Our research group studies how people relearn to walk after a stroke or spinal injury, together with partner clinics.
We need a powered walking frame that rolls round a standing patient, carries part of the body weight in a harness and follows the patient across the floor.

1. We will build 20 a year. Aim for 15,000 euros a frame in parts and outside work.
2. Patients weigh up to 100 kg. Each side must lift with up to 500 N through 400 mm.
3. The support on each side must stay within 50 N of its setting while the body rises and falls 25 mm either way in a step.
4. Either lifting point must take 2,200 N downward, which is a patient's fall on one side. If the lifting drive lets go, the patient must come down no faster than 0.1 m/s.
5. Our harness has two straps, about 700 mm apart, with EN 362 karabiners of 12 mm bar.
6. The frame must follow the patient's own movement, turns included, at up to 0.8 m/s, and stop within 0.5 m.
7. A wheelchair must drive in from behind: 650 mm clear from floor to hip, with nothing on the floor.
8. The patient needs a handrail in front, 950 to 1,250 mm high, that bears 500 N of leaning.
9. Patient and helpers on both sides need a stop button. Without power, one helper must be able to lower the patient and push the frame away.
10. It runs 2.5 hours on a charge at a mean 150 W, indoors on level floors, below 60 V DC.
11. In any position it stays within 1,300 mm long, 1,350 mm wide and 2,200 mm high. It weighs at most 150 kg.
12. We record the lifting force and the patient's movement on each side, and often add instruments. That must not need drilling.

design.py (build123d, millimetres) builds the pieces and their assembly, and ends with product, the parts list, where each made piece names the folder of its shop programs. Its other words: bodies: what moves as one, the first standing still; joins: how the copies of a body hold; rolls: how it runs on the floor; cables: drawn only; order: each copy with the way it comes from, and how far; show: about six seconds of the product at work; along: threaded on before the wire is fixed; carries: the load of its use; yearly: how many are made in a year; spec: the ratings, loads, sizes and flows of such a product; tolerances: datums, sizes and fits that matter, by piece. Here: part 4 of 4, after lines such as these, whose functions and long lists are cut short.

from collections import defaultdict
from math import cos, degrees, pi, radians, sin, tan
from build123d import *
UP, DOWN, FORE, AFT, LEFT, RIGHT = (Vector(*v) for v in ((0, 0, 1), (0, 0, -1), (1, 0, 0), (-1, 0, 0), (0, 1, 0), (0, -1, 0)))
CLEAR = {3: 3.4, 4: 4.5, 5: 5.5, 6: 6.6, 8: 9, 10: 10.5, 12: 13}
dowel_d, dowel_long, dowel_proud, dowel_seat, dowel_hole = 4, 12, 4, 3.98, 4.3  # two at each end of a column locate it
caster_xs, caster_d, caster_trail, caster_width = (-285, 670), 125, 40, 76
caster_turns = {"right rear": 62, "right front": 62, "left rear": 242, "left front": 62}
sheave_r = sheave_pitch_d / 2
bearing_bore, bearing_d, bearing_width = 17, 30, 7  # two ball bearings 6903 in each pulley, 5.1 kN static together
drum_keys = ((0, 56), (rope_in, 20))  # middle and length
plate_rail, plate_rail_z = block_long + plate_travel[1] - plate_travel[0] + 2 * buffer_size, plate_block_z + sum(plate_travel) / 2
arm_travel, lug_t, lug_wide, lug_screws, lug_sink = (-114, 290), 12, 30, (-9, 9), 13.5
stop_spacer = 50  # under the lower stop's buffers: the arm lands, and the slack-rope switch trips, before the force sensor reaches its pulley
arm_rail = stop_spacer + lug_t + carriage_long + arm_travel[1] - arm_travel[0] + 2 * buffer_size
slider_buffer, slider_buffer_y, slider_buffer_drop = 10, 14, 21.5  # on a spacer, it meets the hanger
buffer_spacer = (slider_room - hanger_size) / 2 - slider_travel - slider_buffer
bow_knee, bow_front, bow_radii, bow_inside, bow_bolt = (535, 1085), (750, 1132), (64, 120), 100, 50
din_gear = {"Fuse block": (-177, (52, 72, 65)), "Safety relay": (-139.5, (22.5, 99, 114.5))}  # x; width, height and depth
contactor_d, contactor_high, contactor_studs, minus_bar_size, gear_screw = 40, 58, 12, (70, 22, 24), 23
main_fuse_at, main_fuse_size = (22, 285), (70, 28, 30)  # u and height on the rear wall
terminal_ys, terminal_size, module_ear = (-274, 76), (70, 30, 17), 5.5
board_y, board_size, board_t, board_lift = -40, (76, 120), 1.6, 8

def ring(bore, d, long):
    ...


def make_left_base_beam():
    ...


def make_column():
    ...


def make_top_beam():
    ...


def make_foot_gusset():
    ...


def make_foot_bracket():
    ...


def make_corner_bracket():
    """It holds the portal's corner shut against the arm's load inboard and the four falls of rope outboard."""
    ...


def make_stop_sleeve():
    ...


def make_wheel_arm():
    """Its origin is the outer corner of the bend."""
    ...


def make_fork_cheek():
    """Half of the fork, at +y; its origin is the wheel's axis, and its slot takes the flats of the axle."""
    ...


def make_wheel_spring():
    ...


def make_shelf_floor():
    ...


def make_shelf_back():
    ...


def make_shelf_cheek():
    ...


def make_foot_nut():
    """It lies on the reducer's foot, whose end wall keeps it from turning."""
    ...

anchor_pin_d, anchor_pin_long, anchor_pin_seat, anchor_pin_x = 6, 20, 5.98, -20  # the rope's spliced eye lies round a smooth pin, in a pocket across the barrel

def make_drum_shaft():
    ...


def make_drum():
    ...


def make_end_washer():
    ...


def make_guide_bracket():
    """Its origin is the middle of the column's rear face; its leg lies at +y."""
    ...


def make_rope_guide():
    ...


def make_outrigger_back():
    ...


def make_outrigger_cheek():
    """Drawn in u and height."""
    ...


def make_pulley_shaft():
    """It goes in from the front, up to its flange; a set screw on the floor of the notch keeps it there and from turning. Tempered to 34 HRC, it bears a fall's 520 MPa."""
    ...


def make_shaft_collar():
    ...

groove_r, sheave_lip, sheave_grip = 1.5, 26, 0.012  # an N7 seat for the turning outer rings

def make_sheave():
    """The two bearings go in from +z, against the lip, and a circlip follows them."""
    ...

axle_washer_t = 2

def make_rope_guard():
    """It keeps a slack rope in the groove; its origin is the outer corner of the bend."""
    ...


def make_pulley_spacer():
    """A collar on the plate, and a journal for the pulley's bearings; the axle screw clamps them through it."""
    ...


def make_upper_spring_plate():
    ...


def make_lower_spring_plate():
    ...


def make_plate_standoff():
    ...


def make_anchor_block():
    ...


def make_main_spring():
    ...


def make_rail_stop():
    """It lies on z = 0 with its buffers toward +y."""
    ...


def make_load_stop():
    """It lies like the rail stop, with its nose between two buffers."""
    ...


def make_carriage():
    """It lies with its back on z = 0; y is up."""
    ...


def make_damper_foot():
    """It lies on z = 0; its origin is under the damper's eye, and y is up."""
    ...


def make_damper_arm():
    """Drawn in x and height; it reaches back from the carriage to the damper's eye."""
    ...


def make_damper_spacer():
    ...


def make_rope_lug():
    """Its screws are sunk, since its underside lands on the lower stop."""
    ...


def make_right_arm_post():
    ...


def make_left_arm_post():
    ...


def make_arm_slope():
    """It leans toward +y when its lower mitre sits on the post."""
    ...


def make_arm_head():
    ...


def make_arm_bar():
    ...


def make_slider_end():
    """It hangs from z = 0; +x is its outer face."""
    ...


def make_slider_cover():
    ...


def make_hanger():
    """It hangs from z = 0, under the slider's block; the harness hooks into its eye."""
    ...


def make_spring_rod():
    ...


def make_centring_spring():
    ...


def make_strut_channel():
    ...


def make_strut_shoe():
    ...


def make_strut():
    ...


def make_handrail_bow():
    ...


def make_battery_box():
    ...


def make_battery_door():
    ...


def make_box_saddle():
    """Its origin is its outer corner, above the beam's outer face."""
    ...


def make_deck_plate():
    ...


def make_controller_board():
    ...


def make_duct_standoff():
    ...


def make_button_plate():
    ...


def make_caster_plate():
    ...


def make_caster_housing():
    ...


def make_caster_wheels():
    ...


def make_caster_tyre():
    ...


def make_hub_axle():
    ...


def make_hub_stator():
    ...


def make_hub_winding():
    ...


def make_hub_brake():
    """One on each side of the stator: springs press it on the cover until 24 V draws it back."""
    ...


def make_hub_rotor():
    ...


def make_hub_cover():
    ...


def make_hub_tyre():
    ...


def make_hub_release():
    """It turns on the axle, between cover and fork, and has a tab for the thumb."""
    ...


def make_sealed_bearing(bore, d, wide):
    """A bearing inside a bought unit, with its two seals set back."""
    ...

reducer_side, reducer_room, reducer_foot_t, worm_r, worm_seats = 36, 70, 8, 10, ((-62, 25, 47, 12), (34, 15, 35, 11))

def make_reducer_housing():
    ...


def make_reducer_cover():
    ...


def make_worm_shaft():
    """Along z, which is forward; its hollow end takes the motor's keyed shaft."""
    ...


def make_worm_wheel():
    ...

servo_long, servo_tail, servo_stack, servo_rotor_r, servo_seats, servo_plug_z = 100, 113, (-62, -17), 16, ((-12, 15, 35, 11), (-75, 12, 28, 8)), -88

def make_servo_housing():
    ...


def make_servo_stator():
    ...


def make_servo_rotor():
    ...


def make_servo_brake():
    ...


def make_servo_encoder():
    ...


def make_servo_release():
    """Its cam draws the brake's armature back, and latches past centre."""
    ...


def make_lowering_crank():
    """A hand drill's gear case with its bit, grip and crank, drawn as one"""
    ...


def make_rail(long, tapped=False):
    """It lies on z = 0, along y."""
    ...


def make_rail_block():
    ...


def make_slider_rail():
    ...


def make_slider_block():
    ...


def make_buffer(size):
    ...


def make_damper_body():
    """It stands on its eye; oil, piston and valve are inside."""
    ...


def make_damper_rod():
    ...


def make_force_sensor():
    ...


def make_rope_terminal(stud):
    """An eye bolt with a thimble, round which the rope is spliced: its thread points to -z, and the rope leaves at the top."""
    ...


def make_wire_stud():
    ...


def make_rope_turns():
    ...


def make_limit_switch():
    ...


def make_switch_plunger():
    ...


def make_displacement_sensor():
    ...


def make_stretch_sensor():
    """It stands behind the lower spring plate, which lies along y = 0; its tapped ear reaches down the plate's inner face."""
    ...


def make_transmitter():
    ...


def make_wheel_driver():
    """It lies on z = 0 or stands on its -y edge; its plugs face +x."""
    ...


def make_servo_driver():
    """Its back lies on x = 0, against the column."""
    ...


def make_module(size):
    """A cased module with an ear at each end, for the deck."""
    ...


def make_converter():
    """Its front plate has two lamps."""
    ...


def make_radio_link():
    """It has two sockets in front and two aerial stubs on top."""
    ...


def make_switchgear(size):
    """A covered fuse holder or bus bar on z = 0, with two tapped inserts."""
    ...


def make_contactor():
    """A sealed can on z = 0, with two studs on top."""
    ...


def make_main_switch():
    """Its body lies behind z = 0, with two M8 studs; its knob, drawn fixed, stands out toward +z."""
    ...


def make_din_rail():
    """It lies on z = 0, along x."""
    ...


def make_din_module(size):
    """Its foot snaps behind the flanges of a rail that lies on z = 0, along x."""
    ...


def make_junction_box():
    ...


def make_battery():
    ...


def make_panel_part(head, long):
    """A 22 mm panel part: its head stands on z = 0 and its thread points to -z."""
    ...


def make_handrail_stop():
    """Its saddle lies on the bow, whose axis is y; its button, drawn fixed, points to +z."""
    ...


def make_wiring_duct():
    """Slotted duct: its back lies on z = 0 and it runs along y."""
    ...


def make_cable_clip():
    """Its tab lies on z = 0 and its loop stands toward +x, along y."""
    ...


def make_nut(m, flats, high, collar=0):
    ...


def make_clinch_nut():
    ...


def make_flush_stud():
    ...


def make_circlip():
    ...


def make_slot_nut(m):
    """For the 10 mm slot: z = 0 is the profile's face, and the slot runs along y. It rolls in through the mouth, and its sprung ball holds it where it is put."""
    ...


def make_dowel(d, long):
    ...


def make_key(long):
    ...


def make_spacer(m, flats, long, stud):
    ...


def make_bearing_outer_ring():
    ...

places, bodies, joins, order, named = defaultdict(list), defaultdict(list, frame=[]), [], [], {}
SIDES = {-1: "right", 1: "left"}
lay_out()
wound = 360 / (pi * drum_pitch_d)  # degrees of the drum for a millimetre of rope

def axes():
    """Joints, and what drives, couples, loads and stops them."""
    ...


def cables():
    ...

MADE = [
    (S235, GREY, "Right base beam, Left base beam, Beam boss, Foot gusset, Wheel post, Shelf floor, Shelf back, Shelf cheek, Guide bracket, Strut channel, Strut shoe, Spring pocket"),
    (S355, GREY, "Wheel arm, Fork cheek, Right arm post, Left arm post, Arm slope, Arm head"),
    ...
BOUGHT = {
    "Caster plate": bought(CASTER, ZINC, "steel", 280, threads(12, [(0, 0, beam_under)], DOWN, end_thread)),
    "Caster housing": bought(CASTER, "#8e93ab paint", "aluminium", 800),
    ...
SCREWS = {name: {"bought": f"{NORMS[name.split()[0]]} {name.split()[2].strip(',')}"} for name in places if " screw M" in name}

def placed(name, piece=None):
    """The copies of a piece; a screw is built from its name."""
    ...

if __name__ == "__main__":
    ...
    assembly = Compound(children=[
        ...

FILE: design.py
        *placed("Wheel rail block", make_rail_block()),  # Wheel rail block
        *placed("Stop sleeve", make_stop_sleeve()),  # Stop sleeve
        *placed("Lock nut M6", make_nut(6, 10, 5.2, 1.8)),  # Lock nut M6
        *placed("Wheel spring", make_wheel_spring()),  # Wheel spring
        *placed("Wheel arm", make_wheel_arm()),  # Wheel arm
        *placed("Fork cheek", make_fork_cheek()),  # Fork cheek
        *placed("Washer M5", ring(5.3, 10, 1)),  # Washer M5
        *placed("Hub stator", make_hub_stator()),  # Hub stator
        *placed("Hub rotor", make_hub_rotor()),  # Hub rotor
        *placed("Hub tyre", make_hub_tyre()),  # Hub tyre
        *placed("Hub axle", make_hub_axle()),  # Hub axle
        *placed("Hub release", make_hub_release()),  # Hub release
        *placed("Hub winding", make_hub_winding()),  # Hub winding
        *placed("Hub brake", make_hub_brake()),  # Hub brake
        *placed("Hub cover", make_hub_cover()),  # Hub cover
        *placed("Hub bearing", make_sealed_bearing(17, 35, 10)),  # Hub bearing
        *placed("Axle nut, thread lock", make_nut(12, 18, 10.8)),  # Axle nut, thread lock
        *placed("Caster tyre", make_caster_tyre()),  # Caster tyre
        *placed("Caster plate", make_caster_plate()),  # Caster plate
        *placed("Caster housing", make_caster_housing()),  # Caster housing
        *placed("Caster wheels", make_caster_wheels()),  # Caster wheels
        *placed("Column", make_column()),  # Column
        *placed("Dowel", make_dowel(dowel_d, dowel_long)),  # Dowel
        *placed("Foot gusset", make_foot_gusset()),  # Foot gusset
        *placed("Slot nut M8", make_slot_nut(8)),  # Slot nut M8
        *placed("Foot bracket", make_foot_bracket()),  # Foot bracket
        *placed("Strut channel", make_strut_channel()),  # Strut channel
        *placed("Shelf floor", make_shelf_floor()),  # Shelf floor
        *placed("Shelf back", make_shelf_back()),  # Shelf back
        *placed("Shelf cheek", make_shelf_cheek()),  # Shelf cheek
        *placed("Worm shaft", make_worm_shaft()),  # Worm shaft
        *placed("Worm wheel", make_worm_wheel()),  # Worm wheel
        *placed("Reducer housing", make_reducer_housing()),  # Reducer housing
        *placed("Reducer cover", make_reducer_cover()),  # Reducer cover
        *placed("Reducer output bearing", make_sealed_bearing(30, 55, 13)),  # Reducer output bearing
        *placed("Worm input bearing", make_sealed_bearing(*worm_seats[0][1:])),  # Worm input bearing
        *placed("Worm end bearing", make_sealed_bearing(*worm_seats[1][1:])),  # Worm end bearing
        *placed("Servo stator", make_servo_stator()),  # Servo stator
        *placed("Servo rotor", make_servo_rotor()),  # Servo rotor
        *placed("Servo housing", make_servo_housing()),  # Servo housing
        *placed("Servo brake", make_servo_brake()),  # Servo brake
        *placed("Servo release", make_servo_release()),  # Servo release
        *placed("Servo encoder", make_servo_encoder()),  # Servo encoder
        *placed("Servo front bearing", make_sealed_bearing(*servo_seats[0][1:])),  # Servo front bearing
        *placed("Servo rear bearing", make_sealed_bearing(*servo_seats[1][1:])),  # Servo rear bearing
        *placed("Drum shaft", make_drum_shaft()),  # Drum shaft
        *placed("Reducer key", make_key(drum_keys[0][1])),  # Reducer key
        *placed("Drum key", make_key(drum_keys[1][1])),  # Drum key
        *placed("Drum", make_drum()),  # Drum
        *placed("End washer", make_end_washer()),  # End washer
        *placed("Rope turns", make_rope_turns()),  # Rope turns
        *placed("Anchor pin", make_dowel(anchor_pin_d, anchor_pin_long)),  # Anchor pin
        *placed("Foot nut", make_foot_nut()),  # Foot nut
        *placed("Lowering crank", make_lowering_crank()),  # Lowering crank
        *placed("Guide bracket", make_guide_bracket()),  # Guide bracket
        *placed("Rope guide", make_rope_guide()),  # Rope guide
        *placed("Slot nut M6", make_slot_nut(6)),  # Slot nut M6
        *placed("Cable clip", make_cable_clip()),  # Cable clip
        *placed("Plate rail", make_rail(plate_rail)),  # Plate rail
        *placed("Slot nut M5", make_slot_nut(5)),  # Slot nut M5
        *placed("Plate rail block", make_rail_block()),  # Plate rail block
        *placed("Rail stop", make_rail_stop()),  # Rail stop
        *placed("Load stop", make_load_stop()),  # Load stop
        *placed("Limit switch", make_limit_switch()),  # Limit switch
        *placed("Switch plunger", make_switch_plunger()),  # Switch plunger
        *placed("Plate standoff", make_plate_standoff()),  # Plate standoff
        *placed("Upper spring plate", make_upper_spring_plate()),  # Upper spring plate
        *placed("Pulley spacer", make_pulley_spacer()),  # Pulley spacer
        *placed("Sheave", make_sheave()),  # Sheave
        *placed("Bearing outer ring", make_bearing_outer_ring()),  # Bearing outer ring
        *placed("Bearing inner ring", ring(bearing_bore, 21.2, bearing_width)),  # Bearing inner ring
        *placed("Circlip", make_circlip()),  # Circlip
        *placed("Nut M10", make_nut(10, 16, 8.4)),  # Nut M10
        *placed("Anchor block", make_anchor_block()),  # Anchor block
        *placed("Lower spring plate", make_lower_spring_plate()),  # Lower spring plate
        *placed("Stretch sensor", make_stretch_sensor()),  # Stretch sensor
        *placed("Wire stud, thread lock", make_wire_stud()),  # Wire stud, thread lock
        *placed("Main spring", make_main_spring()),  # Main spring
        *placed("Arm rail", make_rail(arm_rail)),  # Arm rail
        *placed("Arm rail block", make_rail_block()),  # Arm rail block
        *placed("Stop spacer", make_spacer(4, 8, stop_spacer, 6)),  # Stop spacer
        *placed("Damper foot", make_damper_foot()),  # Damper foot
        *placed("Damper spacer", make_damper_spacer()),  # Damper spacer
        *placed("Damper arm", make_damper_arm()),  # Damper arm
        *placed("Damper body", make_damper_body()),  # Damper body
        *placed("Damper rod", make_damper_rod()),  # Damper rod
        *placed("Carriage", make_carriage()),  # Carriage
        *placed("Rope lug", make_rope_lug()),  # Rope lug
        *placed("Arm rope terminal", make_rope_terminal(20)),  # Arm rope terminal
        *placed("Right arm post", make_right_arm_post()),  # Right arm post
        *placed("Arm slope", make_arm_slope()),  # Arm slope
        *placed("Arm head", make_arm_head()),  # Arm head
        *placed("Arm bar", make_arm_bar()),  # Arm bar
        *placed("Slider rail", make_slider_rail()),  # Slider rail
        *placed("Slider rail block", make_slider_block()),  # Slider rail block
        *placed("Hanger", make_hanger()),  # Hanger
        *placed("Spring rod", make_spring_rod()),  # Spring rod
        *placed("Centring spring", make_centring_spring()),  # Centring spring
        *placed("Slider end", make_slider_end()),  # Slider end
        *placed("Buffer spacer", make_spacer(4, 7, buffer_spacer, 8)),  # Buffer spacer

        *placed("Slider buffer", make_buffer(slider_buffer)),  # Slider buffer
        *placed("Slider cover", make_slider_cover()),  # Slider cover
        *placed("Displacement sensor", make_displacement_sensor()),  # Displacement sensor
        *placed("Transmitter", make_transmitter()),  # Transmitter
        *placed("Servo driver", make_servo_driver()),  # Servo driver
        *placed("Duct standoff", make_duct_standoff()),  # Duct standoff
        *placed("Wiring duct", make_wiring_duct()),  # Wiring duct
        *placed("Junction box", make_junction_box()),  # Junction box
        *placed("Battery box", make_battery_box()),  # Battery box
        *placed("Box saddle", make_box_saddle()),  # Box saddle
        *placed("Clinch nut", make_clinch_nut()),  # Clinch nut
        *placed("Flush stud", make_flush_stud()),  # Flush stud
        *placed("Contactor", make_contactor()),  # Contactor
        *placed("Main fuse", make_switchgear(main_fuse_size)),  # Main fuse
        *placed("Minus bar", make_switchgear(minus_bar_size)),  # Minus bar
        *placed("DIN rail", make_din_rail()),  # DIN rail
        *placed("Lock nut M4", make_nut(4, 7, 3.2, 1.8)),  # Lock nut M4
        *placed("Fuse block", make_din_module(din_gear["Fuse block"][1])),  # Fuse block
        *placed("Stop button", make_panel_part([(9, 4), (9, 14), (20, 14, 2), (20, 26, 7), (0, 28)], 40)),  # Stop button
        *placed("Safety relay", make_din_module(din_gear["Safety relay"][1])),  # Safety relay
        *placed("Reset button", make_panel_part([(11, 4), (11, 8, 1), (0, 8)], 40)),  # Reset button
        *placed("Panel nut", make_nut(22, 27, 5)),  # Panel nut
        *placed("Main switch", make_main_switch()),  # Main switch
        *placed("Charging socket", make_panel_part([(9, 4), (9, -8), (0, -8)], 24)),  # Charging socket
        *placed("Battery", make_battery()),  # Battery
        *placed("Wheel driver", make_wheel_driver()),  # Wheel driver
        *placed("Battery door", make_battery_door()),  # Battery door
        *placed("Button plate", make_button_plate()),  # Button plate
        *placed("Left base beam", make_left_base_beam()),  # Left base beam
        *placed("Left arm post", make_left_arm_post()),  # Left arm post
        *placed("Top beam", make_top_beam()),  # Top beam
        *placed("Corner bracket", make_corner_bracket()),  # Corner bracket
        *placed("Outrigger back", make_outrigger_back()),  # Outrigger back
        *placed("Shaft collar", make_shaft_collar()),  # Shaft collar
        *placed("Outrigger cheek", make_outrigger_cheek()),  # Outrigger cheek
        *placed("Pulley shaft", make_pulley_shaft()),  # Pulley shaft
        *placed("Washer M10", ring(CLEAR[10], 20, axle_washer_t)),  # Washer M10
        *placed("Rope guard", make_rope_guard()),  # Rope guard
        *placed("Force sensor", make_force_sensor()),  # Force sensor
        *placed("Sensor rope terminal, thread lock", make_rope_terminal(8)),  # Sensor rope terminal, thread lock
        *placed("Deck plate", make_deck_plate()),  # Deck plate
        *placed("Converter 12 V", make_converter()),  # Converter 12 V
        *placed("Converter 24 V", make_converter()),  # Converter 24 V
        *placed("Radio link", make_radio_link()),  # Radio link
        *placed("Terminal block", make_module(terminal_size)),  # Terminal block
        *placed("Board spacer", make_spacer(3, 5.5, board_lift, 5)),  # Board spacer
        *placed("Controller board", make_controller_board()),  # Controller board
        *placed("Handrail bow", make_handrail_bow()),  # Handrail bow
        *placed("Handrail stop", make_handrail_stop()),  # Handrail stop
        *placed("Strut shoe", make_strut_shoe()),  # Strut shoe
        *placed("Strut", make_strut()),  # Strut
        *placed("Button screw M10x20, thread lock"),  # Button screw M10x20, thread lock
        *placed("Button screw M10x35, thread lock"),  # Button screw M10x35, thread lock
        *placed("Button screw M3x6, thread lock"),  # Button screw M3x6, thread lock
        *placed("Button screw M4x12, thread lock"),  # Button screw M4x12, thread lock
        *placed("Button screw M4x16, thread lock"),  # Button screw M4x16, thread lock
        *placed("Button screw M4x8, thread lock"),  # Button screw M4x8, thread lock
        *placed("Button screw M5x10, thread lock"),  # Button screw M5x10, thread lock
        *placed("Button screw M5x12, thread lock"),  # Button screw M5x12, thread lock
        *placed("Button screw M5x16, thread lock"),  # Button screw M5x16, thread lock
        *placed("Button screw M5x30, thread lock"),  # Button screw M5x30, thread lock
        *placed("Button screw M6x12"),  # Button screw M6x12
        *placed("Button screw M6x12, thread lock"),  # Button screw M6x12, thread lock
        *placed("Button screw M6x16, thread lock"),  # Button screw M6x16, thread lock
        *placed("Button screw M6x45"),  # Button screw M6x45
        *placed("Button screw M8x16, thread lock"),  # Button screw M8x16, thread lock
        *placed("Button screw M8x20, thread lock"),  # Button screw M8x20, thread lock
        *placed("Button screw M8x30, thread lock"),  # Button screw M8x30, thread lock
        *placed("Button screw M8x35, thread lock"),  # Button screw M8x35, thread lock
        *placed("Button screw M8x50, thread lock"),  # Button screw M8x50, thread lock
        *placed("Cap screw M10x25, thread lock"),  # Cap screw M10x25, thread lock
        *placed("Cap screw M10x30, thread lock"),  # Cap screw M10x30, thread lock
        *placed("Cap screw M12x30, thread lock"),  # Cap screw M12x30, thread lock
        *placed("Cap screw M3x10, thread lock"),  # Cap screw M3x10, thread lock
        *placed("Cap screw M3x16, thread lock"),  # Cap screw M3x16, thread lock
        *placed("Cap screw M4x40, thread lock"),  # Cap screw M4x40, thread lock
        *placed("Cap screw M5x14, thread lock"),  # Cap screw M5x14, thread lock
        *placed("Cap screw M5x16, thread lock"),  # Cap screw M5x16, thread lock
        *placed("Cap screw M5x20, thread lock"),  # Cap screw M5x20, thread lock
        *placed("Cap screw M5x30, thread lock"),  # Cap screw M5x30, thread lock
        *placed("Cap screw M5x45, thread lock"),  # Cap screw M5x45, thread lock
        *placed("Cap screw M5x65, thread lock"),  # Cap screw M5x65, thread lock
        *placed("Cap screw M6x65"),  # Cap screw M6x65
        *placed("Cap screw M8x30, thread lock"),  # Cap screw M8x30, thread lock
        *placed("Cap screw M8x40, thread lock"),  # Cap screw M8x40, thread lock
        *placed("Cap screw M8x90, thread lock"),  # Cap screw M8x90, thread lock
        *placed("Countersunk screw M5x20, thread lock"),  # Countersunk screw M5x20, thread lock
        *placed("Countersunk screw M6x25, thread lock"),  # Countersunk screw M6x25, thread lock
        *placed("Hexagon screw M6x25, thread lock"),  # Hexagon screw M6x25, thread lock
        *placed("Set screw M6x6, thread lock"),  # Set screw M6x6, thread lock
    ])


def both(name, value):
    return {f"{side} {name}": value for side in SIDES.values()}


def lift(mm):
    """At a steady load the spring plates stand, and the rope runs round them to the arms."""
    pulleys = [f"{end} {place} pulley" for end in ("rear", "front") for place in ("top", "plate")]
    return both("drum", mm * wound) | {joint: turn for name in pulleys for joint, turn in both(name, degrees(mm / sheave_r)).items()}


def casters(mm):
    return {name + " caster wheel": -degrees(2 * mm / caster_d) for name in caster_turns}


product = {
    "name": "Gait rehabilitation walking frame",
    "yearly": 20,
    "pieces": {**{name: {"folder": name.lower().replace(" ", "_"), "material": material, "finish": finish} for material, finish, names in MADE for name in names.split(", ")},
               **BOUGHT, **SCREWS},
    "bodies": bodies,
    "joins": joins,
    **axes(),
    "rolls": {"along": FORE, "wheels": [[side + " wheel", named[side + " wheel"][2]] for side in SIDES.values()]},
    "cables": cables(),
    "order": order,  # weldments are coated before anything is fitted to them, and ropes are reeved before their guards go on
    "tolerances": {"Sheave": {"general": "ISO 2768-mK", "datums": [[0, sheave_lip / 2 + 1, -bearing_width]],
                              "features": [{"at": [0, (bearing_d - sheave_grip) / 2, 0], "size": [-0.016, 0.005], "ra": 0.8}]}},  # 30 N7
    "show": [{"move": lift(-100), "seconds": 0.8},
             {"move": lift(180), "seconds": 1.7},
             {"move": {**both("slider", 50), **{name + " caster": 180 - turn for name, turn in caster_turns.items()}, "roll": 80, **casters(80)}, "seconds": 0.7},
             *[{"move": {"roll": mm, **casters(mm), **lift(z)}, "seconds": 0.5} for mm, z in ((250, 140), (420, 180), (590, 140), (760, 180))],
             {"move": {"roll": 840, **casters(840), **both("slider", 0)}, "seconds": 0.6}],
    "carries": [{"on": [named[side + " slider"][0] for side in SIDES.values()], "newtons": 1000}],
    "spec": {"grams": 126000, "volts": 48, "watts": 150, "run_hours": 2.5,
             "loads": [{"on": "Handrail bow-1", "newtons": 500, "way": DOWN, "at": Vector(bow_front[0], 0, bow_front[1])},  # a patient who leans on it
                       *[{"on": named[side + " slider"][0], "newtons": 2200, "way": DOWN} for side in SIDES.values()]],  # a 100 kg patient's fall on one arm; rope and damper together take it at 1,800 N
             "work": [{"drive": side + " drum", "by": "motor", "out": side + " arm", "travel": arm_travel[1] - arm_travel[0], "newtons": 500, "rated": 35000}  # 400 of rope, and 390 more for the springs
                      for side in SIDES.values()]},
}
